Subject: Desktop CNC router, new design

We sell small machines through hobby and school dealers. They keep asking for a three-axis desktop CNC router with its own control box, for engraving and for light milling of wood, plastics and thin aluminium. We plan 3,000 a year.

The cutter must travel 300 mm across and 400 mm along the bed, and at least 50 mm up and down. Stock 50 mm thick has to pass beneath the head, and the bed must carry work of 15 kg. The heaviest cuts put 50 N on the cutter. We want 2,000 mm/min while cutting along or across the bed, and at least 7,000 rpm. In light engraving, a line approached from either side should land within 0.1 mm.

It stands on school benches. Without its cables the router may take up 750 mm front to back and 600 mm across, wherever its axes stand, and 450 mm in height. The control box may take 250 by 350 mm with the motor plugs in. Together they must weigh under 30 kg.

Customers already own cutters with 3.175 mm shanks and clamps that use DIN 6923 M6 flange nuts. Power is 230 V, earthed, through a standard IEC C13 lead; jobs come from a computer by USB. A stop button must cut power to every drive. The head must not drop then, and nothing may restart when the button is released.

Rooms are dry but full of dust and chips. A dealer should be able to change a motor or the spindle with hand tools, without taking the frame apart.

We have saws, mills, lathes, a router, sheet-metal work, moulding and coating, and regular suppliers of castings, extrusions, forgings, electronics, bearings and motors.

## Design

**What moves, and what 750 mm allows**

The bench limit settles the layout first. With a moving table, even a 400 mm table with 400 mm of travel sweeps 800 mm, and the brief allows 750. So the bed stands still and a gantry runs along it. The gantry carries a carriage across, and the carriage lifts the spindle.

The bed is 320 x 530 mm, on two end members 500 mm apart inside. The gantry's base is a cross plate that passes under the bed, 90 mm wide. Two 5 mm stops leave 500 - 90 - 10 = 400 mm of travel. Across, the uprights stand 378 mm apart and the carriage is 78 mm wide, which leaves 300 mm.

The gantry sits 11 mm left of the bed's middle. That opens 40 mm between the bed and the left upright, where a 27 mm wide drag chain can run inside the frame.

Mass decides the metal. The cross plate and both uprights weigh about 2.6 kg in aluminium. In steel of the same size they would add 5.0 kg and take the whole from 25.5 to 30.5 kg, over the limit. The frame is 6063-T6.

**Pushing 50 N without dropping the head**

I compare three drives. A belt on a 20-tooth, 2 mm pulley moves 40 mm a turn. The stepper turns slowly there and gives up to 0.49 N m, so it pulls 0.49 / 0.00637 = 77 N. But a half step is 0.1 mm, which uses up the whole accuracy target, and the head would sink without power. A ball screw pushes well, but its thread doesn't hold the head when the stop button cuts the power. A 12 x 4 trapezoidal screw needs 625 rpm for 2,500 mm/min, where the stepper still gives 0.33 N m. At 31 % efficiency that makes 2π x 0.33 x 0.31 / 0.004 = 160 N. Below 50 % efficiency a thread holds itself, so Z needs no brake. A half step is 4 / 400 = 0.01 mm.

Z needs the most: 50 N of cut plus 14 N for the slide and spindle. All three axes therefore share one drive: a NEMA 23 stepper on a 30 mm spacer, a slit coupling, two 608 bearings and a flanged brass nut. A circlip at one end and a lock nut at the other draw both inner rings inward. The lock nut is set where the end play is just gone, so thrust meets a shoulder both ways and the coupling carries torque only.

The spindle is a bought 52 mm brushed motor with an ER11 chuck, 8,000 rpm and 0.22 N m. At the edge of a 3.175 mm cutter that is 0.22 / 0.0016 = 138 N, well over the cutting force.

**Round rods, and what they cost in stiffness**

Profile rails would be stiffer, but they need long, straight milled seats. Round rods need only a bored seat at each end, so most of the frame's faces can stay as extruded. Y and X have 16 mm rods and Z has 12 mm ones.

The moving gantry weighs about 10 kg, or 49 N a rod. At mid-span a Y rod with freely tilting ends sags 49 x 500³ / (48 x 210,000 x 3,217) = 0.19 mm. Rods of 12 mm would sag three times as much. End screws that truly clamp the rod bring it down to about a quarter.

The X rods matter more, because the cutter hangs below them. They are 71 mm apart, and the lower one is 103.5 mm above the bed. A 50 N push fore or aft at bed level puts 50 x 174.5 / 71 = 123 N on the lower rod and 73 N, reversed, on the upper. At mid-span the cutter then moves between 0.17 mm with clamped ends and 0.7 mm with free ones. A 5 N engraving cut gives a tenth of that. The brief sets no limit for a full cut, so the buyer must give one; thicker X rods would be my first change.

The uprights are 12 mm thick. For a sideways push of 25 N each, 165 mm above the cross plate's screws, they bend 25 x 165³ / (3 x 69,000 x 14,100) = 0.04 mm. The beam and top rail tie them together. The beam runs between the Z slide and the X block with 1 mm free on either side.

**Sections first, then cuts**

At 3,000 a year, extrusion dies suit most of the frame, since nearly every piece has a constant section. Planks, beam, bushing housings, X block, carriage plates, Z slide, spacers and filter frames are sawn from their own profiles and then bored, milled or drilled. Die-cast housings would need draft, and their bores would be machined anyway. The large bores that run along a profile leave the die 2.5 mm under size, so the cutter only has to finish them.

The rear member is solid flat bar, because the Y motor's screws need thread through it. Chain trays are stock angle. Lead nuts are turned brass, couplings turned 7075, and hand knobs moulded ABS. The guide rods are hardened, chromed shafting, faced and tapped. Lead screws come rolled, with finished ends.

The bed planks have six T-slots in all for the customers' M6 flange nuts. If 15 kg is shared by both planks, each sags about 0.1 mm at the middle.

**The box, the stop and the cables**

The control box is bent from 1.5 mm steel, 191 mm wide over its cover. One 500 VA toroid feeds the stepper drivers from an 18 V winding and the spindle board from a 41 V one.  A rear fan draws air in through slots in both sides. Bare slots would let chips in with it, so an aluminium channel outside each row holds a 5 mm filter mat. Two screws free it, and a clogged mat is changed without opening the box.

The mains live wire passes the fused inlet, the power rocker and the stop button before it reaches the transformer, so the button kills every drive at once. The USB board stays alive from the computer. Its latch blocks steps and spindle until the computer resets it.

The Y motor stands still, so its cable needs no chain. The X, Z and spindle cables run through the chain inside the left upright. The last two go on through a second chain behind the beam. All four leave the box by locking plugs.

**Putting it together, and taking a motor off**

Housings and nut block go onto dowels under the cross plate. Rods and screw are threaded in, then the end members close the base. The carriage is built as a unit, slid onto the X rods and beam, and closed between the uprights. Bed, motors, spindle, chains and cables follow.

To change a motor, the dealer unplugs it, loosens the coupling through a window in the spacer and draws four M5 screws. For the spindle, the dealer unplugs it, cuts the cable tie that holds its lead to the top plate and loosens two clamp screws. It then lifts out upward; its fan clears the top plate by 2 mm.

**Check against the brief**

- Travel: met up and down, 60 mm for 50. Across and along the bed it is 300 x 400 mm on nominal sizes, with nothing to spare, so tolerances can cause a miss: before release the carriage must become narrower and the Y stops thinner. At the front 13 mm of it lies beyond the bed, and 1 mm at the left, so the cutter covers 299 x 387 mm of bed. If the buyer wants all of it above the bed, the planks must grow.
- Stock 50 mm thick: met. The Z screw's end passes 63 mm above the bed. A cutter standing out 20 mm clears 53 mm when raised.
- Work of 15 kg: met for strength. With the cut added, all on the middle of one plank, the sag is about 0.3 mm and the stress about 7 MPa, against a yield strength of about 170 MPa.
- 50 N of cut: met for thrust, 160 N against 64 N. The flexing above is the main weak spot, and stays open.
- Feed and speed: met by calculation, 2,500 mm/min along and across the bed for 2,000, and 8,000 rpm for 7,000. Up and down the feed is 1,000 mm/min.
- 0.1 mm from either side: to be tested. The nut is cut for 0.05 mm of play and has no spring to take up wear; if wear shows, it needs one. With freely tilting X rods a 5 N cut adds 0.07 mm, which is too much, so their clamping must be proven or the rods thickened.
- Space: met, without the hood asked for below. The router sweeps about 658 x 522 mm of 750 x 600, with the second chain's bend standing out at the right, and is 384 mm high of 450. The box takes about 207 x 301 mm of 250 x 350 over its filter screws and motor plugs.
- Mass: met, 25.5 kg of 30, also without the hood.
- Cutters, clamps, mains lead and USB: met, by a 3.175 mm collet, T-slots 10.4 and 14.5 mm wide for the nut's 10 and 14.2 mm, a C14 inlet and a USB socket.
- Stop without drop or restart: to be tested. The circuit and the self-holding thread are designed for it. If the head creeps on a greased screw, Z needs a brake or a finer thread.
- Dust: not met in the control box, to be tested on the axes. The rods and screws are open, with only bushing wipers and bearing shields, and need bellows if chips wear them. The box's side slots have filter mats, but the fan also draws chips in through the 1.5 mm gaps that the cover leaves beside the panel, at the rear wall's corners and round the USB socket, and aluminium ones can bridge mains terminals and start a fire. Before release, these gaps must be sealed, with a seal that gets past the chassis's side lips, and the box's heat must be measured with the mats clogged.
- Service with hand tools: met, with keys and a cutter for one cable tie.
- 3,000 a year: the processes suit it; not costed.

There are no limit switches. A wrong command runs an axis into its stop, with up to 240 N, and loses the position. That can crush a pupil's fingers, and the cutter turns in the open, so before release the router needs a clear hood with a door switch that cuts the drives' power as the stop button does. The hood must fit the bench space and weigh under 4.5 kg, and the spindle's run-down decides whether its door must also lock. Plain cut edges would also hurt a hand. Each plank end is therefore chamfered by 0.3 mm all round, slots included, and the cover, chassis and filter frames are brushed by hand before they are coated; that work isn't costed either. The frame's other sawn edges are still sharp in the model and must be broken too. Guarding is not met yet: the model still lacks the hood and its door switch, and the box its seals.

design.py (build123d, millimetres) builds the pieces and their assembly, and ends with product, the parts list, where each made piece names the folder of its shop programs. Its other words: bodies: what moves as one, the first standing still; joins: how the copies of a body hold; joints: a tree, each at 0 in the pose drawn; stops: copies that meet at the end of a range; loops: pins that close a linkage; couples: gears, screws, belts and cables; order: each copy with the way it comes from, and how far; show: about six seconds of the product at work; carries: the load of its use; yearly: how many are made in a year; spec: the ratings, loads, sizes and flows of such a product; drives: what moves each axis; tools: tool points with their payload; harnesses: wires and cables with their ends, holds and runs, cut to length. Part 1 of 3:

FILE: design.py
"""CNC 3040T desktop router with its T-D control box."""

import math
from functools import cache
from typing import NamedTuple

from build123d import *


X_TRAVEL, Y_TRAVEL, Z_TRAVEL = 300, 400, 60

# Base
FOOT_H, FOOT_IN, FOOT_Y = 10, 15, 22
FOOT_WEB = {4: 4, 5: 5}  # under an M4 or M5 head
RAIL_SIZE, RAIL_FLOOR, RAIL_WALL, LEDGE_W, LEDGE_T = 40, 5, 4, 17, 3
RAIL_SCREW_IN = (8, 23)
MEMBER_L, MEMBER_H, MEMBER_T = 320, 60, 15
BED_L, PLANK_W, BED_T, BED_WALL, SLOT_PITCH = 530, 160, 15, 2, 50
SLOT_MOUTH, SLOT_STEPS = 7.6, ((10.4, 6, 9), (14.5, 9, 12.4))  # width, floor and roof for the hexagon and the flange of a DIN 6923 M6 nut
MEMBER_Z = FOOT_H + RAIL_FLOOR
Y_SCREW_Z, BED_Z = MEMBER_Z + MEMBER_H / 2, MEMBER_Z + MEMBER_H
Y_ROD_X, Y_ROD_DROP = 130, 5
STOP_X, STOP_PITCH = -56, 40
STOP_L, STOP_H, STOP_T, STOP_RISE = 60, 35, 5, 7.5

# Gantry
GANTRY_X, GANTRY_Y, GANTRY_SPAN = -11, 420, 378
CROSS_W, CROSS_T, CROSS_Z = 90, 15, 57
CROSS_Y = GANTRY_Y + CROSS_W / 2
CROSS_SCREW_Y, CROSS_DOWEL_Y = (-27, 0, 27), (-38, 38)
DOWEL_D, DOWEL_L, DOWEL_PROUD, DOWEL_FIT, HOUSING_DOWEL_Y, NUT_DOWEL_Y = 4, 12, 5, 0.02, 36, 9  # ISO 2338
BOSS_R, HOUSING_W, HOUSING_EAR, HOUSING_SCREW = 18, 52, 10, (21.5, 22)
NUT_BLOCK, NUT_BLOCK_SCREW = (40, 30, 24.5), 14.5
UPRIGHT_T, UPRIGHT_W, UPRIGHT_SETBACK = 12, 98, 37
UPRIGHT_Z, KNEE_Z, UPRIGHT_TOP = 50, 162, 283
X_SCREW_Y, X_SCREW_Z, X_ROD_Z = 488, 229, 35.5
LEFT_X, RIGHT_X = GANTRY_X - GANTRY_SPAN / 2, GANTRY_X + GANTRY_SPAN / 2
GANTRY_W, GANTRY_REAR = GANTRY_SPAN + 2 * UPRIGHT_T, GANTRY_Y + UPRIGHT_W
BEAM_Y, BEAM_Z, BEAM_PORT, BEAM_BAR, BEAM_WEB = 464, 230, 46, 10, 3
TOP_RAIL_W, TOP_RAIL_T = 18, 4

# Carriage and slide
CARRIAGE_X, CARRIAGE_W, PLATE_T, PLATE_RIB = -157, 78, 9, 2
BOTTOM_Z, TOP_Z = 171, 290  # inner faces of the carriage plates
TOP_PLATE_Y, BOTTOM_PLATE_Y = (-28.5, 105), (-15, 66)
Z_SCREW_Y, Z_ROD_X = 445, 26
BLOCK_L, BLOCK_NECK, BLOCK_SCREW_X = 76, 16, 25
BLOCK_Y = X_SCREW_Y - Z_SCREW_Y
SLIDE_Z, SLIDE_H, SLIDE_BACK, SPINDLE_OUT = BOTTOM_Z + PLATE_RIB, 50, 13, 58
CLAMP_R, CLAMP_FACETS, FIN_FRONT, FIN_PITCH, FIN_T = 30, 16, -12, 8, 3
SLIT_Y, SLIT_W, LUG_BACK, PINCH_X, PINCH_Z = -2.5, 1.5, 7, 33.5, (10, 40)
SPINDLE_D, SPINDLE_L, SPINDLE_Z, SPINDLE_SHAFT = 52, 86, 156, 8
FAN_Z, CHUCK_Z, CHUCK_L, CHUCK_TURN = 97, -11, 36, 20

# Guides: LM16UU and LM12LUU ball bushings as bore, outside, length
BUSHING, Z_BUSHING, BUSHING_PROUD = (16, 28, 37), (12, 21, 57), 4
ROD_SEAT, Z_ROD_SEAT, ROD_PLAY = 3, 2, 0.02
Y_ROD_L = BED_L - 2 * MEMBER_T + 2 * ROD_SEAT
X_ROD_L, Z_ROD_L = GANTRY_SPAN + 2 * ROD_SEAT, TOP_Z - BOTTOM_Z + 2 * Z_ROD_SEAT
ROD_THREAD = {16: (8, 16), 12: (5, 12)}

# Drive, alike on all axes; its z runs from the motor-end bearing's outer face toward the motor
BEARING, BEARING_SEAT, JOURNAL = (8, 22, 7), 21.99, 7.99  # 608, pressed into M7, sliding on g6
CIRCLIP_GROOVE, CIRCLIP_T, TAKE_UP = 7.6, 0.8, 1  # DIN 471 for 8 mm, and the room and spare thread with which the end nut takes up play
SCREW_D, SCREW_ROOT, LEAD, GROOVE_W, FLANK = 12, 9.5, 4, 1.65, 15
SCREW_TAIL = 11
SCREW_STUB, STUB_D, SCREW_FLAT, SCREW_FLAT_W = 8.5, 7.97, 3.5, 4.4
NUT_D, NUT_L, NUT_BORE, NUT_MAJOR, NUT_GROOVE_W = 16, 21, 9.8, 12.3, 1.65  # 0.05 backlash
NUT_FLANGE_D, NUT_FLANGE_T, NUT_FLATS, NUT_HOLES, NUT_SINK = 30, 3, 23, 16.4, 6
COUPLING_D, COUPLING_L, COUPLING_SET_Z = 20, 26, (5, 22)
COUPLING_SLITS, COUPLING_SLIT_W, COUPLING_WEB = ((9.5, 0), (11.7, 180), (14.3, 90), (16.5, 270)), 0.8, 5.5
SPACER_W, SPACER_H = 57, 30
SPACER_WINDOWS = ((6, 4.5), (10, 21))  # size and height, for the coupling's set screws
MOTOR_W, MOTOR_L, MOTOR_FLANGE, MOTOR_LEAD_Z = 56.4, 41, 5, 35
MOTOR_PILOT, MOTOR_HOLES, MOTOR_SHAFT, MOTOR_FLAT = 38.1, 47.14, 6.35, 2.7  # NEMA 23
KNOB_D, KNOB_H, KNOB_WALL, KNOB_RIBS, KNOB_GAP, KNOB_DRAFT = 41, 12.5, 2, 12, 1.5, 1
Y_SPAN, X_SPAN, Z_SPAN = BED_L, GANTRY_W, TOP_Z - BOTTOM_Z + 2 * BEARING[2]
Y_NUT_AT = CROSS_Y + NUT_BLOCK[1] / 2 - BED_L
X_NUT_AT = LEFT_X - UPRIGHT_T - (CARRIAGE_X - BLOCK_L / 2 + NUT_SINK)
Z_NUT_AT = SLIDE_Z + SLIDE_H - TOP_Z - BEARING[2]

# Drag chains, 10 x 20, R33 at the pins; their upper runs lie level and don't sag
LINK_PITCH, LINK_H, LINK_W, LINK_ROOM, LINK_BAR = 20, 15, 27, 20, 2
LINK_BEND, LINK_SLACK, CHAIN_RISE, END_PAD, END_SCREW, END_TIE, TONGUE = 37, 3, 66, 2, (12, 4), 24, 4.5
ANGLE_T, TRAY_W, Y_TRAY_H, X_TRAY_H = 3, 35, 10, 18
Y_TRAY_X, Y_TRAY_FRONT, Y_TRAY_MITRE, X_TRAY_MITRE = -202, 70, 60, 30
TRAY_SCREW_OUT, TRAY_SCREW_Y, X_TRAY_SCREW_Z = 13, (110, 310, 500), 7
BRACKET_W, BRACKET_H, BRACKET_L, BRACKET_Y, BRACKET_SCREW = 32, 8, 44, 460, (26, 13)
Y_CHAIN_X, Y_CHAIN_FIXED, Y_CHAIN_MOVING, Y_LINKS = -185, 230, 456, 18
X_CHAIN_Y, X_CHAIN_FIXED, X_CHAIN_MOVING, X_LINKS = 535, 20, CARRIAGE_X + END_SCREW[0], 15
CHAIN_SPACER = (14, 20, 14)
Y_TRAY_Z = FOOT_H + LEDGE_T + ANGLE_T
X_TRAY_Z = TOP_Z - PLATE_RIB - CHAIN_SPACER[2] - END_PAD - LINK_H - CHAIN_RISE
BRACKET_Z = Y_TRAY_Z + CHAIN_RISE - END_PAD
LOOM_HOLE_X, LOOM_HOLE_D = -195, 22

# Cable tie mounts
MOUNT_H, MOUNT_BASE, MOUNT_SCREW = 4, 2, 8
PLATE_TIE_X, PLATE_TIE_Y = -34, (502, 427)
TRAY_TIE_Y, MEMBER_TIE_X, MEMBER_TIE_Z, UPRIGHT_TIE_Z, BEAM_TIE_X = (516, 400), (70, -70), 22, 140, -85

# Control box; its origin is the middle of the lower front edge
BOX_X, BOX_Y, BOX_W, BOX_D, BOX_H, BOX_KNEE, BOX_LEAN = 303, 145, 188, 256, 111, 39.5, 22
SHEET, BEND_R, LIP, LIP_START, LIP_SCREW, RELIEF, COVER_OVER, COVER_HOLE = 1.5, 1, 16, 5, 9, 2, 1, 5
BOX_SETBACK = (BOX_H - BOX_KNEE) * math.tan(math.radians(BOX_LEAN))
LIP_SCREW_Y, EAR_AT, EAR_L = (14, BOX_D - 14), 63, 18
REAR_H, REAR_LIP, REAR_SCREW_X = BOX_H - SHEET, (20, 96), (-85, 0, 85)
FLANGE_Z, TAB_Z, TAB_W = 104.5, 96, 14  # lower edges of the cover's rear flange and of its screw tabs
VENT_Y, VENT_Z, VENT_L, VENT_W, VENT_PITCH, VENTS = 120, 36, 42, 4, 8, 12
FILTER_MAT, FILTER_FRAME, FILTER_WALL = (120, 50, 5), (120, 56, 6.5), 1.5  # outside the vents
FILTER_SCREW, FILTER_WINDOW, FILTER_PITCH = 108, 28, 32
POWER_AT, RUN_AT, POT_AT, STOP_AT = (-67, 25), (-35, 25), (0, 27), (70, 48)  # across, and up the sloping panel
ROCKER_HOLE, POT_HOLE, ROUND_HOLE, JACK_HOLE = (11.2, 27.4), 7.3, 16.2, 8.2
DIAL_R, DIAL_DOTS = 12.5, {180: 3, 102: 2.4, 76: 2.7, 52: 3, 28: 3.3, 2: 3.6, -26: 3.9, -56: 4.2, -92: 4.5}  # angle and size
BOX_FEET = [(x, y) for x in (-69, 69) for y in (15, BOX_D - 15)]
SOCKET_X, SOCKET_Z = {"spindle": -50, "Z": -7, "X": 31, "Y": 69}, 42
INLET_AT, INLET_HOLE, INLET_SCREWS = (-56, 85), (27.4, 31.4), 36  # IEC 60320 C14
BOX_FAN_AT, BOX_FAN_W, BOX_FAN_T, BOX_FAN_HOLES = (34, 80), 50, 15, 40
GRILLE = [(s * x, length) for x, length in ((3, 46), (9, 42), (15, 32)) for s in (-1, 1)]
JACK_AT, USB_AT, USB_HOLE = (-69, 56), (-65, 15), (14, 13)
TOROID_AT, TOROID_D, TOROID_H, PAD_D, PAD_T, POTTING_H = (27, 85), 125, 64, 110, 1.5, 46
EARTH_AT, BOND_AT, COVER_BOND_AT = (-16, 88), (-82, 170), (215, 60)  # studs in rear wall, floor and cover
STANDOFF_H, BOARD_T, PILLAR_H, PILLAR_THREAD = 8, 1.6, 80, 6
DRIVER_AT, DRIVER_SIZE, DRIVER_HOLES = (30, 208), (118, 66), [(x, y) for x in (-55, 55) for y in (-8, 29)]
PWM_AT, PWM_SIZE, PWM_HOLES = (-63, 72), (52, 120), [(x, y) for x in (-21, 21) for y in (-21, 40)]
USB_BOARD_AT, USB_SIZE, USB_HOLES = (-61, 216), (56, 76), [(x, y) for x in (-24, 24) for y in (-34, 32)]
SINK_H, SINK_D, SINK_BASE, SINK_FOOT, SINK_SCREW_Z, SINK_SCREW_OUT = 38, 24, 6, 5, 24, 15
PWM_SINK_H, PWM_SINK_D, PWM_FINS, SINK_FIN = 70, 30, 6, 2
CHIP_X, CHIP_SCREWS, CHIP_TAB, CHIP_ROWS, CHIP_PITCH = (-38, 0, 38), 30.5, 1.5, (4.3, 8.3), 1.27
BRIDGE_X, FET_X, DIODE_X, PACKAGE_T, PACKAGE_LEADS = -12, 20, 8, 4.5, 3  # TO-220F
BRIDGE_T, BRIDGE_LEADS = 3.4, 2.3  # GBU
PACKAGE_HOLE_Z = SHEET + SINK_SCREW_Z - STANDOFF_H - BOARD_T

# Metric threads
PITCH = {3: 0.5, 4: 0.7, 5: 0.8, 6: 1, 8: 1.25}
CLEAR = {3: 3.4, 4: 4.5, 5: 5.5, 6: 6.6, 8: 9}
SUNK_HEAD = {3: 6.72, 4: 8.96, 5: 11.2}  # ISO 10642
CLINCH = {3: (4.2, 6.3, 1.5), 4: (5.4, 7.9, 2)}  # shank, body, height
LEAD_IN = 0.4
EDGE_BREAK = 0.3  # on cut edges that a hand meets

UP, DOWN, LEFT, RIGHT, FORE, AFT = (0, 0, 1), (0, 0, -1), (-1, 0, 0), (1, 0, 0), (0, -1, 0), (0, 1, 0)
ON, UNDER = (Align.CENTER, Align.CENTER, Align.MIN), (Align.CENTER, Align.CENTER, Align.MAX)
CUT, SIDES = Mode.SUBTRACT, (-1, 1)


# ---------------------------------------------------------------- Features


class Holes(NamedTuple):
    """Like holes that start at spots and run along way. A tapped or bored hole is blind unless it goes through."""

    name: str
    way: tuple
    spots: list
    d: float
    depth: float
    kind: str = "drill"  # drill, ream, tap, bore (H7) or pocket
    through: bool = False
    counterbore: tuple = ()
    sink: float = 0
    follows: bool = False  # a hole that is there already

    @property
    def core(self):
        """Size and depth of the tap drill."""
        return self.d - PITCH[self.d], self.depth + 3 * PITCH[self.d]

    @property
    def mouth(self):
        return self.sink or (self.d + 2 * LEAD_IN if self.kind in ("bore", "pocket") else 0)


def cut_holes(table):
    for h in table:
        with Locations([Plane(spot, z_dir=-Vector(h.way)) for spot in h.spots]):
            if h.counterbore:
                CounterBoreHole(h.d / 2, h.counterbore[0] / 2, h.counterbore[1], h.depth)
            else:
                Cylinder(h.d / 2, h.depth, align=UNDER, mode=CUT)
            if h.mouth:
                Cone(h.d / 2, h.mouth / 2, (h.mouth - h.d) / 2, align=UNDER, mode=CUT)
            if h.kind == "bore" and h.through:
                with Locations((0, 0, -h.depth)):
                    Cone(h.mouth / 2, h.d / 2, LEAD_IN, align=ON, mode=CUT)
            if h.kind == "ream":  # the drill's point
                with Locations((0, 0, -h.depth)):
                    Cone(0, h.d / 2, 0.3 * h.d, align=UNDER, mode=CUT)
            if h.kind == "tap" and not h.through:
                Cylinder(h.core[0] / 2, h.core[1], align=UNDER, mode=CUT)


def dowel_holes(way, spots, tight=False):
    """A dowel is pressed into the cross plate, and slides into the piece that it locates."""
    d, length = (DOWEL_D - DOWEL_FIT, DOWEL_L - DOWEL_PROUD) if tight else (DOWEL_D + DOWEL_FIT, DOWEL_PROUD)
    return Holes("dowels", way, spots, d, length + 1, "ream", sink=DOWEL_D + 2 * LEAD_IN)


def outline(*points):
    """A face through corners (x, y) or (x, y, radius)."""
    with BuildSketch() as face:
        Polygon(*[p[:2] for p in points], align=None)
        for radius in sorted({p[2] for p in points if len(p) > 2}):
            corners = [p[:2] for p in points if p[2:] == (radius,)]
            fillet([v for v in face.vertices() if any(math.dist((v.X, v.Y), c) < 1e-6 for c in corners)], radius)
    return face.sketch


def symmetric(*half):
    """An outline from its right half."""
    return outline(*half, *[(-p[0], *p[1:]) for p in reversed(half)])


def extruded(section, axis, start, end, mode=Mode.ADD):
    """Extrudes a section drawn in (y, z), (x, z) or (x, y) along X, Y or Z."""
    plane, way = {"X": (Plane.YZ, 1), "Y": (Plane.XZ, -1), "Z": (Plane.XY, 1)}[axis]
    extrude(plane.offset(way * start) * section, way * (end - start), dir=plane.z_dir, mode=mode)


def turned(*points, mode=Mode.ADD):
    """Revolves a half section (radius, z) about Z."""
    revolve(Plane.XZ * outline(*points), Axis.Z, mode=mode)


def square(pitch):
    return [(a * pitch / 2, b * pitch / 2) for a in SIDES for b in SIDES]


def angle_section(width, height):
    """Stock angle with its heel at the origin; a negative size turns that leg round."""
    a, b = math.copysign(ANGLE_T, width), math.copysign(ANGLE_T, height)
    return outline((0, 0), (width, 0), (width, b), (a, b), (a, height), (0, height))


# ---------------------------------------------------------------- Base


def plank_section():
    top = BED_T - BED_WALL
    with BuildSketch() as section:
        RectangleRounded(PLANK_W, BED_T, 0.8, align=(Align.CENTER, Align.MIN))
        for width, floor, roof in ((SLOT_MOUTH, BED_WALL, BED_T), *SLOT_STEPS):  # T-slots for DIN 6923 M6 flange nuts, flange up
            with Locations((0, floor)), GridLocations(SLOT_PITCH, 0, 3, 1):
                Rectangle(width, roof - floor, align=(Align.CENTER, Align.MIN), mode=CUT)
        for s in SIDES:
            with GridLocations(SLOT_PITCH, 0, 2, 1):
                add(outline((s, BED_WALL), (s * 17, BED_WALL), (s * 17, 6), (s * 14.5, 9.5), (s * 14.5, top), (s, top)), mode=CUT)
            with Locations((s * 64.5, 0)):
                add(symmetric((3.5, BED_WALL), (3.5, 3), (5.5, 3), (5.5, 7), (3.5, 9), (3.5, top)), mode=CUT)
            with Locations((s * (PLANK_W / 2 - 5), BED_T / 2)):  # edge slot
                Rectangle(6, BED_T - 2 * BED_WALL, mode=CUT)
            with Locations((s * PLANK_W / 2, BED_T / 2)):
                Rectangle(6, 6.5, mode=CUT)
    return section.sketch


MEMBER_Y = (MEMBER_T / 2, BED_L - MEMBER_T / 2)
SLOT_X = [s * PLANK_W / 2 + k * SLOT_PITCH for s in SIDES for k in (-1, 0, 1)]
PLANK_HOLES = [Holes("bed screws", UP, [(k * SLOT_PITCH, y, 0) for k in (-1, 0, 1) for y in MEMBER_Y], CLEAR[4], BED_WALL)]


def make_bed_plank():
    with BuildPart() as piece:
        extruded(plank_section(), "Y", 0, BED_L)
        for end in (0, -1):  # the sawn ends
            chamfer(piece.faces().sort_by(Axis.Y)[end].outer_wire().edges(), EDGE_BREAK)
        cut_holes(PLANK_HOLES)
    return piece.part


def member_section():
    with BuildSketch() as section:
        RectangleRounded(MEMBER_T, MEMBER_H, 0.8, align=(Align.MIN, Align.CENTER))
        with Locations((MEMBER_T / 2, 18.5)):
            RectangleRounded(6, 11, 2, mode=CUT)
        with Locations([(y, z) for y in (0, MEMBER_T) for z in (0.5, 9, 17)]):
            Circle(0.45, mode=CUT)
    return section.sketch


STOP_SCREW_X = [STOP_X + s * STOP_PITCH / 2 for s in SIDES]
MEMBER_HOLES = [
    Holes("bearing seat", AFT, [(0, 0, 0)], BEARING_SEAT, BEARING[2], "bore"),
    Holes("screw passage", AFT, [(0, 0, 0)], 18, MEMBER_T),
    Holes("rod screws", AFT, [(s * Y_ROD_X, 0, -Y_ROD_DROP) for s in SIDES], CLEAR[8], MEMBER_T),
    Holes("stop screws", AFT, [(x, 0, 0) for x in STOP_SCREW_X], CLEAR[8], MEMBER_T),
    Holes("rod seats", FORE, [(s * Y_ROD_X, MEMBER_T, -Y_ROD_DROP) for s in SIDES], BUSHING[0] + ROD_PLAY, ROD_SEAT, "bore"),
    Holes("rail screws", UP, [(s * (MEMBER_L / 2 - x), MEMBER_T / 2, -MEMBER_H / 2) for s in SIDES for x in RAIL_SCREW_IN], 5, 13, "tap"),
]
BED_SCREWS = [(x, MEMBER_T / 2, MEMBER_H / 2) for x in SLOT_X]
FRONT_MEMBER_HOLES = [*MEMBER_HOLES, Holes("bed screws", DOWN, BED_SCREWS, 4, 7, "tap", through=True)]
REAR_MEMBER_HOLES = [
    *MEMBER_HOLES,
    Holes("bed screws", DOWN, BED_SCREWS, 4, 10, "tap"),
    Holes("motor screws", AFT, [(x, 0, z) for x, z in square(MOTOR_HOLES)], 5, MEMBER_T, "tap", through=True),
    Holes("tie mount screws", AFT, [(-x - MOUNT_SCREW, 0, MEMBER_TIE_Z - Y_SCREW_Z) for x in MEMBER_TIE_X], 3, 4.5, "tap"),
]


def make_front_member():
    with BuildPart() as piece:
        extruded(member_section(), "X", -MEMBER_L / 2, MEMBER_L / 2)
        cut_holes(FRONT_MEMBER_HOLES)
    return piece.part


def make_rear_member():
    """Solid, for the motor's screws."""
    with BuildPart() as piece:
        Box(MEMBER_L, MEMBER_T, MEMBER_H, align=(Align.CENTER, Align.MIN, Align.CENTER))
        cut_holes(REAR_MEMBER_HOLES)
    return piece.part


def rail_section(side):
    reach, top = RAIL_SIZE - RAIL_WALL, RAIL_SIZE - RAIL_FLOOR
    ledge = [(LEDGE_W, -RAIL_FLOOR, 0.5), (LEDGE_W, LEDGE_T - RAIL_FLOOR, 0.5), (RAIL_WALL, LEDGE_T - RAIL_FLOOR, 0.5)]
    heel = ledge if side < 0 else [(RAIL_WALL, -RAIL_FLOOR, 0.8)]
    corners = [(0, 0), (-reach, 0), (-reach, -1), (4 - reach, -RAIL_FLOOR, 1), *heel, (RAIL_WALL, top - 5, 1), (1, top), (0, top)]
    with BuildSketch() as section:
        add(outline(*[(side * c[0], *c[1:]) for c in corners]))
        with Locations((side * RAIL_WALL, 15)):
            Circle(0.45, mode=CUT)
    return section.sketch


def rail_holes(side):
    holes = [
        Holes("rail screws", UP, [(-side * x, y, -RAIL_FLOOR) for x in RAIL_SCREW_IN for y in MEMBER_Y], CLEAR[5], RAIL_FLOOR, sink=SUNK_HEAD[5]),
        Holes("foot screws", UP, [(-side * FOOT_IN, y, -RAIL_FLOOR) for y in (FOOT_Y, BED_L - FOOT_Y)], 5, RAIL_FLOOR, "tap", through=True),
    ]
    tray = Holes("tray screws", UP, [(-TRAY_SCREW_OUT, y, -RAIL_FLOOR) for y in TRAY_SCREW_Y], 3, LEDGE_T, "tap", through=True)
    return holes if side > 0 else [*holes, tray]


def side_rail(side):
    with BuildPart() as piece:
        extruded(rail_section(side), "Y", 0, BED_L)
        cut_holes(rail_holes(side))
    return piece.part


def make_left_rail():
    return side_rail(-1)


def make_right_rail():
    return side_rail(1)


STOP_HOLES = [Holes("stop screws", AFT, [(s * STOP_PITCH / 2, -STOP_T / 2, -STOP_RISE) for s in SIDES], CLEAR[8], STOP_T)]


def make_y_stop():
    with BuildPart() as piece:
        Box(STOP_L, STOP_T, STOP_H)
        cut_holes(STOP_HOLES)
    return piece.part


Y_TRAY_HOLES = [
    Holes("tray screws", DOWN, [(-MEMBER_L / 2 - TRAY_SCREW_OUT - Y_TRAY_X, y, ANGLE_T) for y in TRAY_SCREW_Y], CLEAR[3], ANGLE_T, sink=SUNK_HEAD[3]),
    Holes("chain screws", DOWN, [(Y_CHAIN_X - Y_TRAY_X + s * END_SCREW[1], Y_CHAIN_FIXED + END_SCREW[0], ANGLE_T) for s in SIDES], 3, ANGLE_T, "tap", through=True),
    Holes("tie mount screws", DOWN, [(Y_CHAIN_X - Y_TRAY_X, y + MOUNT_SCREW, ANGLE_T) for y in TRAY_TIE_Y], 3, ANGLE_T, "tap", through=True),
]


def make_y_chain_tray():
    with BuildPart() as piece:
        extruded(angle_section(TRAY_W, Y_TRAY_H), "Y", 0, BED_L)
        split(bisect_by=Plane((0, Y_TRAY_FRONT, 0), z_dir=Vector(AFT).rotate(Axis.Z, -Y_TRAY_MITRE)))
        cut_holes(Y_TRAY_HOLES)
    return piece.part


# ---------------------------------------------------------------- Gantry


def cross_section(stock=0):
    with BuildSketch() as section:
        with Locations((0, -stock)):
            RectangleRounded(CROSS_W, CROSS_T + stock, 0.6, align=(Align.CENTER, Align.MIN))
        with Locations([(y, CROSS_T) for y in (-30, -10, 10, 30)], [(s * CROSS_W / 2, z) for s in SIDES for z in (4, 10)]):
            Circle(0.6, mode=CUT)
    return section.sketch


HOUSING_SCREWS = [(a * HOUSING_SCREW[0], b * HOUSING_SCREW[1]) for a in SIDES for b in SIDES]
CROSS_TOP_SCREWS = [(s * Y_ROD_X + x, y) for s in SIDES for x, y in HOUSING_SCREWS] + [(s * NUT_BLOCK_SCREW, 0) for s in SIDES]
HOUSING_DOWELS = [(s * HOUSING_SCREW[0], s * HOUSING_DOWEL_Y) for s in SIDES]
NUT_DOWELS = [(s * NUT_BLOCK_SCREW, NUT_DOWEL_Y) for s in SIDES]
CROSS_DOWELS = [
    dowel_holes(UP, [(s * Y_ROD_X + x, y, 0) for s in SIDES for x, y in HOUSING_DOWELS] + [(x, y, 0) for x, y in NUT_DOWELS], tight=True),
    *[dowel_holes(way, [(x, y, CROSS_T / 2) for y in CROSS_DOWEL_Y], tight=True) for way, x in ((RIGHT, LEFT_X), (LEFT, RIGHT_X))],
]
HEAD_POCKET = {5: (9.5, 5.5), 6: (11, 6.5)}
CROSS_HOLES = [
    Holes("housing screws", DOWN, [(x, y, CROSS_T) for x, y in CROSS_TOP_SCREWS], CLEAR[5], CROSS_T, counterbore=HEAD_POCKET[5]),
    Holes("left end", RIGHT, [(LEFT_X, y, CROSS_T / 2) for y in CROSS_SCREW_Y], 6, 17, "tap"),
    Holes("right end", LEFT, [(RIGHT_X, y, CROSS_T / 2) for y in CROSS_SCREW_Y], 6, 17, "tap"),
    Holes("bracket screws", DOWN, [(LEFT_X + BRACKET_SCREW[0], BRACKET_Y - CROSS_Y + s * BRACKET_SCREW[1], CROSS_T) for s in SIDES], 4, 9.5, "tap"),
    *CROSS_DOWELS,
]


def make_cross_plate():
    with BuildPart() as piece:
        extruded(cross_section(), "X", LEFT_X, RIGHT_X)
        cut_holes(CROSS_HOLES)
    return piece.part


HOUSING_TOP = CROSS_Z - Y_SCREW_Z + Y_ROD_DROP
Y_BUSHING_AT = CROSS_W / 2 + BUSHING_PROUD - BUSHING[2] / 2
BORING_STOCK = 2.5  # bores leave the extrusion die this much under size


def housing_section(stock=0):
    ear = HOUSING_TOP - HOUSING_EAR
    with BuildSketch() as section:
        add(symmetric((HOUSING_W / 2, HOUSING_TOP + stock, 0.6), (HOUSING_W / 2, ear, 1), (BOSS_R, ear, 0.5), (BOSS_R, -BOSS_R, BOSS_R - 2)))
        Circle((BUSHING[1] - BORING_STOCK) / 2, mode=CUT)
    return section.sketch


HOUSING_HOLES = [
    Holes("bushing seat", AFT, [(0, -CROSS_W / 2, 0)], BUSHING[1], CROSS_W, "bore", through=True, follows=True),
    Holes("housing screws", DOWN, [(x, y, HOUSING_TOP) for x, y in HOUSING_SCREWS], 5, HOUSING_EAR, "tap", through=True),
    Holes("set screws", UP, [(0, s * Y_BUSHING_AT, -BOSS_R) for s in SIDES], 4, 5, "tap", through=True),
    dowel_holes(DOWN, [(x, y, HOUSING_TOP) for x, y in HOUSING_DOWELS]),
]


def make_bushing_housing():
    with BuildPart() as piece:
        extruded(housing_section(), "Y", -CROSS_W / 2, CROSS_W / 2)
        cut_holes(HOUSING_HOLES)
    return piece.part


NUT_BLOCK_TOP = CROSS_Z - Y_SCREW_Z
NUT_BLOCK_HOLES = [
    Holes("nut seat", FORE, [(0, NUT_BLOCK[1] / 2, 0)], NUT_D, NUT_BLOCK[1], "bore", through=True),
    Holes("nut screws", FORE, [(x, NUT_BLOCK[1] / 2, z) for x, z in square(NUT_HOLES)], 3, 8, "tap"),
    Holes("block screws", DOWN, [(s * NUT_BLOCK_SCREW, 0, NUT_BLOCK_TOP) for s in SIDES], 5, 13, "tap"),
    dowel_holes(DOWN, [(x, y, NUT_BLOCK_TOP) for x, y in NUT_DOWELS]),
]


def make_nut_block():
    with BuildPart() as piece:
        with Locations((0, 0, NUT_BLOCK_TOP)):
            Box(*NUT_BLOCK, align=UNDER)
        cut_holes(NUT_BLOCK_HOLES)
    return piece.part


# An upright's origin is where the X screw passes its inner face.
UPRIGHT_FRONT, UPRIGHT_REAR = GANTRY_Y - X_SCREW_Y, GANTRY_REAR - X_SCREW_Y
UPRIGHT_LOW, UPRIGHT_KNEE, UPRIGHT_HIGH = (z - X_SCREW_Z for z in (UPRIGHT_Z, KNEE_Z, UPRIGHT_TOP))
UPRIGHT_CORNER = 4


def upright_section(side):
    with BuildSketch() as section:
        with Locations((side * UPRIGHT_T / 2, UPRIGHT_FRONT)):
            RectangleRounded(UPRIGHT_T, UPRIGHT_W, 1, align=(Align.CENTER, Align.MIN))
            Circle(0.8, mode=CUT)
    return section.sketch


def upright_holes(side):
    out, inward, outward = side * UPRIGHT_T, (-side, 0, 0), (side, 0, 0)
    beam = [(out, BEAM_Y - X_SCREW_Y, BEAM_Z - X_SCREW_Z + s * BEAM_PORT) for s in SIDES]
    cross = [(out, CROSS_Y - X_SCREW_Y + y, CROSS_Z + CROSS_T / 2 - X_SCREW_Z) for y in CROSS_SCREW_Y]
    holes = [
        Holes("bearing seat", inward, [(out, 0, 0)], BEARING_SEAT, BEARING[2], "bore"),
        Holes("screw passage", inward, [(out, 0, 0)], 18, UPRIGHT_T),
        Holes("rod screws", inward, [(out, 0, s * X_ROD_Z) for s in SIDES], CLEAR[8], UPRIGHT_T),
        Holes("beam screws", inward, beam, CLEAR[5], UPRIGHT_T, counterbore=HEAD_POCKET[5]),
        Holes("cross plate screws", inward, cross, CLEAR[6], UPRIGHT_T, counterbore=HEAD_POCKET[6]),
        Holes("rod seats", outward, [(0, 0, s * X_ROD_Z) for s in SIDES], BUSHING[0] + ROD_PLAY, ROD_SEAT, "bore"),
        dowel_holes(outward, [(0, CROSS_Y - X_SCREW_Y + y, CROSS_Z + CROSS_T / 2 - X_SCREW_Z) for y in CROSS_DOWEL_Y]),
        Holes("top rail screw", DOWN, [(out / 2, UPRIGHT_REAR - TOP_RAIL_W / 2, UPRIGHT_HIGH)], 5, 10, "tap"),
        Holes("tray screw", FORE, [(out / 2, UPRIGHT_REAR, X_TRAY_Z + X_TRAY_SCREW_Z - X_SCREW_Z)], 4, 11, "tap"),
    ]
    if side < 0:
        holes.append(Holes("motor screws", inward, [(out, y, z) for y, z in square(MOTOR_HOLES)], 5, UPRIGHT_T, "tap", through=True))
        holes.append(Holes("tie mount screw", FORE, [(out / 2, UPRIGHT_REAR, UPRIGHT_TIE_Z - MOUNT_SCREW - X_SCREW_Z)], 3, 4.5, "tap"))
    return holes


def upright(side):
    front, rear, low, high = UPRIGHT_FRONT, UPRIGHT_REAR, UPRIGHT_LOW, UPRIGHT_HIGH
    with BuildPart() as piece:
        extruded(upright_section(side), "Z", low, high)
        shape = outline((front, low), (rear, low), (rear, high), (front + UPRIGHT_SETBACK, high, UPRIGHT_CORNER), (front, UPRIGHT_KNEE))
        extruded(shape, "X", -UPRIGHT_T, UPRIGHT_T, Mode.INTERSECT)
        cut_holes(upright_holes(side))
    return piece.part


def make_left_upright():
    return upright(-1)


def make_right_upright():
    return upright(1)


def beam_section():
    with BuildSketch() as section:
        with GridLocations(0, 2 * BEAM_PORT, 1, 2):
            RectangleRounded(BEAM_BAR, BEAM_BAR, 1)
        with Locations((-BEAM_WEB / 2, 0)):
            Rectangle(BEAM_WEB, 2 * BEAM_PORT)
        fillet(section.vertices().filter_by_position(Axis.X, -BEAM_WEB - 0.1, 0.1), 0.8)
    return section.sketch


BEAM_HOLES = [Holes("end screws", (-side, 0, 0), [(side * GANTRY_SPAN / 2, 0, s * BEAM_PORT) for s in SIDES], 5, 12, "tap") for side in SIDES]


def make_beam():
    with BuildPart() as piece:
        extruded(beam_section(), "X", -GANTRY_SPAN / 2, GANTRY_SPAN / 2)
        cut_holes(BEAM_HOLES)
    return piece.part


def top_rail_section():
    with BuildSketch() as section:
        RectangleRounded(TOP_RAIL_W, TOP_RAIL_T, 0.6, align=(Align.CENTER, Align.MIN))
        with Locations([(s * TOP_RAIL_W / 2, TOP_RAIL_T / 2) for s in SIDES]):
            Circle(0.5, mode=CUT)
    return section.sketch


UPRIGHT_MIDDLES = [s * (GANTRY_SPAN + UPRIGHT_T) / 2 for s in SIDES]
TOP_RAIL_HOLES = [Holes("end screws", DOWN, [(x, 0, TOP_RAIL_T) for x in UPRIGHT_MIDDLES], CLEAR[5], TOP_RAIL_T)]


def make_top_rail():
    with BuildPart() as piece:
        extruded(top_rail_section(), "X", -GANTRY_W / 2, GANTRY_W / 2)
        cut_holes(TOP_RAIL_HOLES)
    return piece.part


X_TRAY_HOLES = [
    Holes("end screws", FORE, [(x, ANGLE_T, ANGLE_T + X_TRAY_SCREW_Z) for x in UPRIGHT_MIDDLES], CLEAR[4], ANGLE_T, sink=SUNK_HEAD[4]),
    Holes("chain screws", DOWN, [(X_CHAIN_FIXED - END_SCREW[0] - GANTRY_X, X_CHAIN_Y - GANTRY_REAR + s * END_SCREW[1], ANGLE_T) for s in SIDES], 3, ANGLE_T, "tap", through=True),
    Holes("tie mount screw", DOWN, [(BEAM_TIE_X - MOUNT_SCREW - GANTRY_X, X_CHAIN_Y - GANTRY_REAR, ANGLE_T)], 3, ANGLE_T, "tap", through=True),
    Holes("cable way", DOWN, [(LOOM_HOLE_X - GANTRY_X, X_CHAIN_Y - GANTRY_REAR, ANGLE_T)], LOOM_HOLE_D, ANGLE_T),
]


def make_x_chain_tray():
    with BuildPart() as piece:
        extruded(angle_section(TRAY_W, X_TRAY_H), "X", -GANTRY_W / 2, GANTRY_W / 2)
        split(bisect_by=Plane((GANTRY_W / 2, 0, 0), z_dir=Vector(LEFT).rotate(Axis.Z, X_TRAY_MITRE)))
        cut_holes(X_TRAY_HOLES)
    return piece.part


BRACKET_HOLES = [
    Holes("bracket screws", DOWN, [(BRACKET_SCREW[0], s * BRACKET_SCREW[1], 0) for s in SIDES], CLEAR[4], BRACKET_H, sink=SUNK_HEAD[4]),
    Holes("chain screws", DOWN, [(Y_CHAIN_X - LEFT_X + s * END_SCREW[1], Y_CHAIN_MOVING + END_SCREW[0] - BRACKET_Y, 0) for s in SIDES], 3, BRACKET_H, "tap", through=True),
]


def make_chain_bracket():
    with BuildPart() as piece:
        Box(BRACKET_W, BRACKET_L, BRACKET_H, align=(Align.MIN, Align.CENTER, Align.MAX))
        cut_holes(BRACKET_HOLES)
    return piece.part


# ---------------------------------------------------------------- Carriage and slide

BLOCK_LOW, BLOCK_HIGH, X_BUSHING_AT = BOTTOM_Z - X_SCREW_Z, TOP_Z - X_SCREW_Z, (BLOCK_L - BUSHING[2]) / 2


def block_section(stock=0):
    with BuildSketch() as section:
        RectangleRounded(2 * BOSS_R, 2 * (X_ROD_Z + BOSS_R), BOSS_R - 2)
        with Locations((0, BLOCK_LOW - stock)):
            Rectangle(BLOCK_NECK, BLOCK_HIGH - BLOCK_LOW + 2 * stock, align=(Align.CENTER, Align.MIN))
        with GridLocations(0, 2 * X_ROD_Z, 1, 2):
            Circle((BUSHING[1] - BORING_STOCK) / 2, mode=CUT)
        Circle((NUT_D - BORING_STOCK) / 2, mode=CUT)
    return section.sketch


BLOCK_HOLES = [
    Holes("flange recess", RIGHT, [(-BLOCK_L / 2, 0, 0)], NUT_FLANGE_D + 2, NUT_SINK, "pocket"),
    Holes("bushing seats", RIGHT, [(-BLOCK_L / 2, 0, s * X_ROD_Z) for s in SIDES], BUSHING[1], BLOCK_L, "bore", through=True, follows=True),
    Holes("nut seat", RIGHT, [(NUT_SINK - BLOCK_L / 2, 0, 0)], NUT_D, NUT_L + 2, "bore", follows=True),
    Holes("nut screws", RIGHT, [(NUT_SINK - BLOCK_L / 2, y, z) for y, z in square(NUT_HOLES)], 3, 8, "tap"),
    Holes("top plate screws", DOWN, [(s * BLOCK_SCREW_X, 0, BLOCK_HIGH) for s in SIDES], 5, 12, "tap", through=True),
    Holes("bottom plate screws", UP, [(s * BLOCK_SCREW_X, 0, BLOCK_LOW) for s in SIDES], 5, 9, "tap", through=True),
    Holes("set screws", FORE, [(a * X_BUSHING_AT, BOSS_R, b * X_ROD_Z) for a in SIDES for b in SIDES], 4, 5, "tap", through=True),
]


def make_x_block():
    with BuildPart() as piece:
        extruded(block_section(), "X", -BLOCK_L / 2, BLOCK_L / 2)
        cut_holes(BLOCK_HOLES)
    return piece.part


# A carriage plate's origin is where the Z screw passes its inner face; out is 1 for the top plate, -1 for the bottom one.
BLOCK_SEAT_W = BLOCK_NECK + 0.5


def plate_section(out):
    half = [(18, -PLATE_RIB), (19, 0), (CARRIAGE_W / 2, 0, 0.8), (CARRIAGE_W / 2, PLATE_T, 0.8), (17.5, PLATE_T), (15.5, PLATE_T - PLATE_RIB)]
    with BuildSketch() as section:
        add(symmetric(*[(c[0], out * c[1], *c[2:]) for c in half]))
        with Locations([(s * (CARRIAGE_W / 2 + 0.7), out * PLATE_T / 2) for s in SIDES]):
            Circle(2.2, mode=CUT)
    return section.sketch


def plate_holes(out):
    face, inward = out * PLATE_T, (0, 0, -out)
    holes = [
        Holes("bearing seat", inward, [(0, 0, out * BEARING[2])], BEARING_SEAT, BEARING[2], "bore"),
        Holes("screw passage", inward, [(0, 0, out * BEARING[2])], 18, PLATE_T),
        Holes("rod screws", inward, [(s * Z_ROD_X, 0, face) for s in SIDES], CLEAR[5], PLATE_T, sink=SUNK_HEAD[5]),
        Holes("block screws", inward, [(s * BLOCK_SCREW_X, BLOCK_Y, face) for s in SIDES], CLEAR[5], PLATE_T, sink=SUNK_HEAD[5] if out < 0 else 0),
        Holes("rod seats", (0, 0, out), [(s * Z_ROD_X, 0, 0) for s in SIDES], Z_BUSHING[0] + ROD_PLAY, Z_ROD_SEAT, "bore"),
    ]
    if out > 0:
        holes.append(Holes("motor screws", DOWN, [(x, y, face) for x, y in square(MOTOR_HOLES)], 5, PLATE_T, "tap", through=True))
        holes.append(Holes("chain screws", UP, [(0, X_CHAIN_Y - Z_SCREW_Y + s * END_SCREW[1], -PLATE_RIB) for s in SIDES], 3, PLATE_T, "tap", through=True))
        holes.append(Holes("tie mount screws", DOWN, [(PLATE_TIE_X, y + MOUNT_SCREW - Z_SCREW_Y, face) for y in PLATE_TIE_Y], 3, 4.5, "tap"))
        holes.append(Holes("bushing reliefs", UP, [(s * Z_ROD_X, 0, -PLATE_RIB) for s in SIDES], Z_BUSHING[1] + 2, PLATE_RIB, "pocket"))
    return holes


def carriage_plate(out, front, rear):
    with BuildPart() as piece:
        extruded(plate_section(out), "Y", front, rear)
        with Locations((0, BLOCK_Y, -out * PLATE_RIB / 2)):  # milled seat for the X block
            Box(CARRIAGE_W, BLOCK_SEAT_W, PLATE_RIB, mode=CUT)
        cut_holes(plate_holes(out))
    return piece.part


def make_top_plate():
    return carriage_plate(1, *TOP_PLATE_Y)


def make_bottom_plate():
    return carriage_plate(-1, *BOTTOM_PLATE_Y)


CHAIN_SPACER_HOLES = [Holes("chain screws", DOWN, [(0, s * END_SCREW[1], 0) for s in SIDES], CLEAR[3], CHAIN_SPACER[2])]


def make_chain_spacer():
    with BuildPart() as piece:
        Box(*CHAIN_SPACER, align=UNDER)
        cut_holes(CHAIN_SPACER_HOLES)
    return piece.part


def slide_section():
    edge, front = CARRIAGE_W / 2, FIN_FRONT - SPINDLE_OUT
    with BuildSketch() as section:
        add(symmetric((CLAMP_R, front), (CLAMP_R, -35), (33, -35), (33, -9, 1), (edge, -9, 1), (edge, 9, 1), (edge - 4, SLIDE_BACK, 1)))
        with Locations((0, -SPINDLE_OUT)):
            RegularPolygon(CLAMP_R, CLAMP_FACETS)
        with Locations([(0, front + k * FIN_PITCH) for k in range(5)]):  # cooling fins
            RectangleRounded(CARRIAGE_W, FIN_T, 0.8, align=(Align.CENTER, Align.MIN))
        with Locations((0, front)):  # clamp lug
            RectangleRounded(edge, LUG_BACK - FIN_FRONT, 0.8, align=Align.MIN)
        with Locations([(s * PINCH_X, front) for s in SIDES]):
            Circle(0.45, mode=CUT)
        with Locations((0, -SPINDLE_OUT)):
            Circle((SPINDLE_D - BORING_STOCK) / 2, mode=CUT)
        with Locations((0, -21)):
            SlotOverall(54, 12, mode=CUT)
        with GridLocations(2 * Z_ROD_X, 0, 2, 1):
            Circle((Z_BUSHING[1] - BORING_STOCK) / 2, mode=CUT)
        Circle((NUT_D - BORING_STOCK) / 2, mode=CUT)
    return section.sketch


SLIDE_SET_HOLES = [Holes("set screw", tuple(Vector(-s, -1, 0).normalized()), [(s * (CARRIAGE_W / 2 - 2), SLIDE_BACK - 2, SLIDE_H / 2)], 4, 5.5, "tap", through=True)
                   for s in SIDES]
SLIDE_HOLES = [
    Holes("spindle seat", DOWN, [(0, -SPINDLE_OUT, SLIDE_H)], SPINDLE_D, SLIDE_H, "bore", through=True, follows=True),
    Holes("bushing seats", DOWN, [(s * Z_ROD_X, 0, SLIDE_H) for s in SIDES], Z_BUSHING[1], SLIDE_H, "bore", through=True, follows=True),
    Holes("nut seat", DOWN, [(0, 0, SLIDE_H)], NUT_D, SLIDE_H, "bore", through=True, follows=True),
    Holes("nut screws", DOWN, [(x, y, SLIDE_H) for x, y in square(NUT_HOLES)], 3, 8, "tap"),
    Holes("pinch screws", AFT, [(PINCH_X, FIN_FRONT - SPINDLE_OUT, z) for z in PINCH_Z], CLEAR[5], SLIT_Y - FIN_FRONT),
    Holes("pinch threads", AFT, [(PINCH_X, SLIT_Y + SLIT_W - SPINDLE_OUT, z) for z in PINCH_Z], 5, LUG_BACK - SLIT_Y - SLIT_W, "tap", through=True, follows=True),
    *SLIDE_SET_HOLES,
]


def make_z_slide():
    with BuildPart() as piece:
        extruded(slide_section(), "Z", 0, SLIDE_H)
        cut_holes(SLIDE_HOLES)
        with Locations((0, SLIT_Y - SPINDLE_OUT, 0)):
            Box(CARRIAGE_W, SLIT_W, SLIDE_H, align=Align.MIN, mode=CUT)
    return piece.part


# ---------------------------------------------------------------- Guides and drives

ROD_CHAMFER = 0.5


def guide_rod(d, length):
    with BuildPart() as piece:
        Cylinder(d / 2, length)
        chamfer(piece.edges().filter_by(GeomType.CIRCLE), ROD_CHAMFER)
        cut_holes([Holes("end thread", (0, 0, -s), [(0, 0, s * length / 2)], *ROD_THREAD[d], "tap") for s in SIDES])
    return piece.part


def make_y_rod():
    return guide_rod(BUSHING[0], Y_ROD_L)


def make_x_rod():
    return guide_rod(BUSHING[0], X_ROD_L)


def make_z_rod():
    return guide_rod(Z_BUSHING[0], Z_ROD_L)


@cache
def thread_groove(floor, mouth, width):
    """One turn of a trapezoidal groove, width wide at the radius of its floor."""
    wide = width / 2 + abs(mouth - floor) * math.tan(math.radians(FLANK))
    with BuildPart() as groove:
        with BuildLine():
            Helix(LEAD, LEAD, floor)
        with BuildSketch(Plane.XZ):
            add(outline((floor, -width / 2), (mouth, -wide), (mouth, wide), (floor, width / 2)))
        sweep(is_frenet=True)
    return groove.part


SCREW_SHOULDER, SCREW_CHAMFER, CENTRE_HOLE = 10.4, 0.8, (3, 2.6)

def lead_screw(span, nut_at):
    """A rolled screw. It hangs between a circlip behind the near bearing and the end nut behind the far one."""
    start, end = BEARING[2] + TAKE_UP - span, -BEARING[2]
    r, tip, c, groove = BEARING[0] / 2, -span - SCREW_TAIL, SCREW_CHAMFER, CIRCLIP_T + 0.1
    first = start - LEAD - (start - nut_at) % LEAD
    with BuildPart() as piece:
        turned((0, tip + CENTRE_HOLE[1]), (CENTRE_HOLE[0] / 2, tip), (r - c, tip), (r, tip + c), (r, TAKE_UP - span), (JOURNAL / 2, TAKE_UP + 1 - span), (JOURNAL / 2, start),
               (SCREW_SHOULDER / 2, start), (SCREW_D / 2, start + c), (SCREW_D / 2, end - c), (SCREW_SHOULDER / 2, end),
               (JOURNAL / 2, end), (JOURNAL / 2, 0), (CIRCLIP_GROOVE / 2, 0), (CIRCLIP_GROOVE / 2, groove), (STUB_D / 2, groove),
               (STUB_D / 2, SCREW_STUB - c), (r - c, SCREW_STUB), (0, SCREW_STUB))
        with Locations((0, SCREW_FLAT, COUPLING_SET_Z[0])):  # notch for the coupling's set screw
            Box(SCREW_D, 2, SCREW_FLAT_W, align=(Align.CENTER, Align.MIN, Align.CENTER), mode=CUT)
        with Locations([(0, 0, first + k * LEAD) for k in range(int((end + LEAD / 2 - first) / LEAD) + 1)]):
            add(thread_groove(SCREW_ROOT / 2, SCREW_D / 2 + 0.25, GROOVE_W), mode=CUT)
    return piece.part


def make_y_screw():
    return lead_screw(Y_SPAN, Y_NUT_AT)


def make_x_screw():
    return lead_screw(X_SPAN, X_NUT_AT)


def make_z_screw():
    return lead_screw(Z_SPAN, Z_NUT_AT)


NUT_BODY, NUT_MOUTH = NUT_D - 0.06, NUT_MAJOR + 0.3
LEAD_NUT_HOLES = [Holes("flange screws", DOWN, [(x, y, NUT_FLANGE_T) for x, y in square(NUT_HOLES)], CLEAR[3], NUT_FLANGE_T)]


def make_lead_nut():
    r, c = NUT_BODY / 2, (NUT_MOUTH - NUT_BORE) / 2
    with BuildPart() as piece:
        turned((NUT_BORE / 2, c - NUT_L), (NUT_MOUTH / 2, -NUT_L), (r - LEAD_IN, -NUT_L), (r, LEAD_IN - NUT_L), (r, 0),
               (NUT_FLANGE_D / 2, 0), (NUT_FLANGE_D / 2, NUT_FLANGE_T), (NUT_MOUTH / 2, NUT_FLANGE_T), (NUT_BORE / 2, NUT_FLANGE_T - c))
        Box(2 * NUT_FLANGE_D, NUT_FLATS, 3 * NUT_L, mode=Mode.INTERSECT)
        cut_holes(LEAD_NUT_HOLES)
        with Locations([(0, 0, LEAD / 2 - k * LEAD) for k in range(8)]):
            add(thread_groove(NUT_MAJOR / 2, NUT_BORE / 2 - 0.25, NUT_GROOVE_W), mode=CUT)
    return piece.part


COUPLING_START, COUPLING_RELIEF = 1, COUPLING_L - 8
COUPLING_WAIST = ((COUPLING_D, 8), (COUPLING_D - 0.6, 9), (COUPLING_D - 0.6, 18), (COUPLING_D, 19))
COUPLING_HOLES = [Holes("set screws", FORE, [(0, COUPLING_D / 2, z) for z in COUPLING_SET_Z], 4, 7.6, "tap", through=True)]


def make_coupling():
    """A slit coupling; it carries torque only."""
    r, low, c = COUPLING_D / 2, COUPLING_START, LEAD_IN
    with BuildPart() as piece:
        turned((BEARING[0] / 2, low + c), (BEARING[0] / 2 + c, low), (r - c, low), (r, low + c),
               *[(d / 2, z) for d, z in COUPLING_WAIST], (r, COUPLING_L - c), (r - c, COUPLING_L), (MOTOR_SHAFT / 2 + c, COUPLING_L),
               (MOTOR_SHAFT / 2, COUPLING_L - c), (MOTOR_SHAFT / 2, COUPLING_RELIEF), (BEARING[0] / 2, COUPLING_RELIEF))
        for z, turn in COUPLING_SLITS:
            with Locations(Rot(0, 0, turn) * Pos(-COUPLING_WEB, 0, z)):
                Box(COUPLING_D, COUPLING_D + 2, COUPLING_SLIT_W, align=(Align.MIN, Align.CENTER, Align.MIN), mode=CUT)
        cut_holes(COUPLING_HOLES)
    return piece.part


def spacer_section():
    with BuildSketch() as section:
        RectangleRounded(SPACER_W, SPACER_W, 2)
        Circle((MOTOR_PILOT - BORING_STOCK) / 2, mode=CUT)
        for turn in (0, 90):
            RectangleRounded(SPACER_W - 7, 20, 2, rotation=turn, mode=CUT)
    return section.sketch


SPACER_HOLES = [
    Holes("motor pilot", DOWN, [(0, 0, SPACER_H)], MOTOR_PILOT + 0.05, 2.5, "bore", follows=True),  # NEMA 23
    Holes("motor screws", DOWN, [(x, y, SPACER_H) for x, y in square(MOTOR_HOLES)], CLEAR[5], SPACER_H),
    *[Holes("key window", FORE, [(0, SPACER_W / 2, z)], d, 3.5) for d, z in SPACER_WINDOWS],
]


def make_motor_spacer():
    with BuildPart() as piece:
        extruded(spacer_section(), "Z", 0, SPACER_H)
        cut_holes(SPACER_HOLES)
    return piece.part


def knob_outside():
    with BuildPart() as piece:
        with BuildSketch():
            Circle(KNOB_D / 2)
        extrude(amount=KNOB_H, taper=KNOB_DRAFT)
        fillet(piece.edges().sort_by(Axis.Z)[-1], 0.6)
        with PolarLocations(KNOB_D / 2 - 0.5, KNOB_RIBS, 180 / KNOB_RIBS):
            Cone(1.8, 1.45, KNOB_H - 0.8, align=ON)
        turned((3.2, KNOB_H), (3.5, KNOB_H - 0.3), (3.9, KNOB_H - 0.3), (4.2, KNOB_H), mode=CUT)  # ring in the cap
    return piece.part


def knob_hollow():
    """The room under the cap, round a hub with a D bore and a web for the set screw."""
    depth = KNOB_H - KNOB_WALL
    lean, r = depth * math.tan(math.radians(KNOB_DRAFT)), KNOB_D / 2 - KNOB_WALL
    with BuildPart() as room:
        turned((5.2, 0), (r, 0), (r - lean, depth, 0.8), (5.2 + lean, depth, 0.8))
        extruded(symmetric((2.2, 0), (2.2 + lean, depth)), "Y", 0, KNOB_D / 2, CUT)
        with BuildSketch():
            Circle(MOTOR_SHAFT / 2 + 0.12)
            with Locations((0, MOTOR_FLAT + 0.12)):
                Rectangle(MOTOR_SHAFT, 2, align=(Align.CENTER, Align.MIN), mode=CUT)
        extrude(amount=depth, taper=0.6)
    return room.part


KNOB_SCREW_Z, KNOB_THREAD = 5, 8
KNOB_HOLES = [
    Holes("key way", FORE, [(0, KNOB_D / 2, KNOB_SCREW_Z)], 3.2, KNOB_D / 2 - MOTOR_FLAT - KNOB_THREAD),
    Holes("set screw", FORE, [(0, MOTOR_FLAT + KNOB_THREAD, KNOB_SCREW_Z)], 3, KNOB_THREAD, "tap", through=True),
]


def make_hand_knob():
    with BuildPart() as piece:
        add(knob_outside())
        add(knob_hollow(), mode=CUT)
        cut_holes(KNOB_HOLES)
    return piece.part


# ---------------------------------------------------------------- Control box

PANEL = Plane((0, 0, BOX_KNEE), x_dir=RIGHT, z_dir=(0, -math.cos(math.radians(BOX_LEAN)), math.sin(math.radians(BOX_LEAN))))
REAR_WALL = Plane.XZ.offset(-BOX_D)
SINK_SCREW_X = {"driver": (-45, 45), "spindle": (-20, 20)}
DRIVER_SINK_Y, PWM_SINK_Y = DRIVER_AT[1] - DRIVER_SIZE[1] / 2, PWM_AT[1] + PWM_SIZE[1] / 2
STANDOFFS = [(at[0] + x, at[1] + y) for at, holes in ((DRIVER_AT, DRIVER_HOLES), (PWM_AT, PWM_HOLES), (USB_BOARD_AT, USB_HOLES)) for x, y in holes]
PILLARS = [(at[0] + holes[0][0], at[1] + holes[0][1]) for at, holes in ((USB_BOARD_AT, USB_HOLES), (PWM_AT, PWM_HOLES))]
SINK_SCREWS = [(DRIVER_AT[0] + x, DRIVER_SINK_Y - SINK_SCREW_OUT) for x in SINK_SCREW_X["driver"]]
SINK_SCREWS += [(PWM_AT[0] + x, PWM_SINK_Y + SINK_BASE / 2) for x in SINK_SCREW_X["spindle"]]
FAN_SCREWS = [(BOX_FAN_AT[0] + x, BOX_FAN_AT[1] + z) for x, z in square(BOX_FAN_HOLES)]
INLET_NUTS = [(INLET_AT[0] + s * INLET_SCREWS / 2, INLET_AT[1]) for s in SIDES]
# Round holes of each face, as diameter and places
FLOOR_HOLES = [(CLINCH[3][0], STANDOFFS), (CLINCH[4][0], BOX_FEET), (CLEAR[3], SINK_SCREWS), (CLEAR[6], [TOROID_AT]), (4, [BOND_AT])]
PANEL_HOLES = [(POT_HOLE, [POT_AT]), (ROUND_HOLE, [STOP_AT])]
REAR_HOLES = [(ROUND_HOLE, [(x, SOCKET_Z) for x in SOCKET_X.values()]), (JACK_HOLE, [JACK_AT]), (CLEAR[4], FAN_SCREWS), (CLINCH[3][0], INLET_NUTS), (4, [EARTH_AT])]
EAR_SCREW = PANEL.from_local_coords((0, EAR_AT, -LIP_SCREW))
SIDE_SCREWS = [*[(y, LIP_SCREW) for y in LIP_SCREW_Y], (EAR_SCREW.Y, EAR_SCREW.Z)]
TOP_SCREW_Y = BOX_SETBACK + LIP_SCREW
COVER_SEATS = [Plane((s * BOX_W / 2, y, z), z_dir=(s, 0, 0)) for s in SIDES for y, z in SIDE_SCREWS] + [Plane((0, TOP_SCREW_Y, BOX_H))]
COVER_SEATS += [Plane((x, BOX_D, BOX_H - LIP_SCREW), z_dir=AFT) for x in REAR_SCREW_X]
COVER_BOND = Plane((-BOX_W / 2 - SHEET, *COVER_BOND_AT), FORE, LEFT)
COVER_VENTS = [Plane((s * (BOX_W / 2 + SHEET), VENT_Y, VENT_Z), AFT, (s, 0, 0)).location for s in SIDES]
FILTER_SPOTS = [vent * Pos(s * FILTER_SCREW / 2, 0) for vent in COVER_VENTS for s in SIDES]
WALL_W, NOTCH_X = BOX_W - 2 * SHEET, BOX_W / 2 - 2 * SHEET


def bent(*points):
    """The section of a bent sheet from the corners of its outer face, taken clockwise."""
    ways = [(Vector(b) - Vector(a)).normalized() for a, b in zip(points, points[1:])]
    normals = [Vector(w.Y, -w.X) for w in ways]
    inner = [Vector(p) + (a + b) * (SHEET / (1 + a.dot(b))) for p, a, b in zip(points, [normals[0], *normals], [*normals, normals[-1]])]
    inner = [(p.X, p.Y) for p in reversed(inner)]
    return outline(points[0], *[(*p, BEND_R + SHEET) for p in points[1:-1]], points[-1], inner[0], *[(*p, BEND_R) for p in inner[1:-1]], inner[-1])


def side_lips(face, start, end):
    """A lip on each side of a face whose z points into the box, with a relief at each end."""
    for side in SIDES:
        with Locations([face * Pos(side * (NOTCH_X + 5), y, SHEET / 2) for y in (start - RELIEF / 2, end + RELIEF / 2)]):
            Box(10, RELIEF, SHEET + 0.2, mode=CUT)
        lip = bent((BOX_W / 2, LIP), (BOX_W / 2, 0), (NOTCH_X, 0))
        with Locations(face * Pos(side * (NOTCH_X + 5), (start + end) / 2, SHEET / 2)):
            Box(10, end - start, SHEET + 0.2, mode=CUT)
        extrude(face * Pos(0, (start + end) / 2, 0) * Rot(0, 0, 90 - 90 * side) * Rot(90, 0, 0) * lip, (end - start) / 2, both=True)
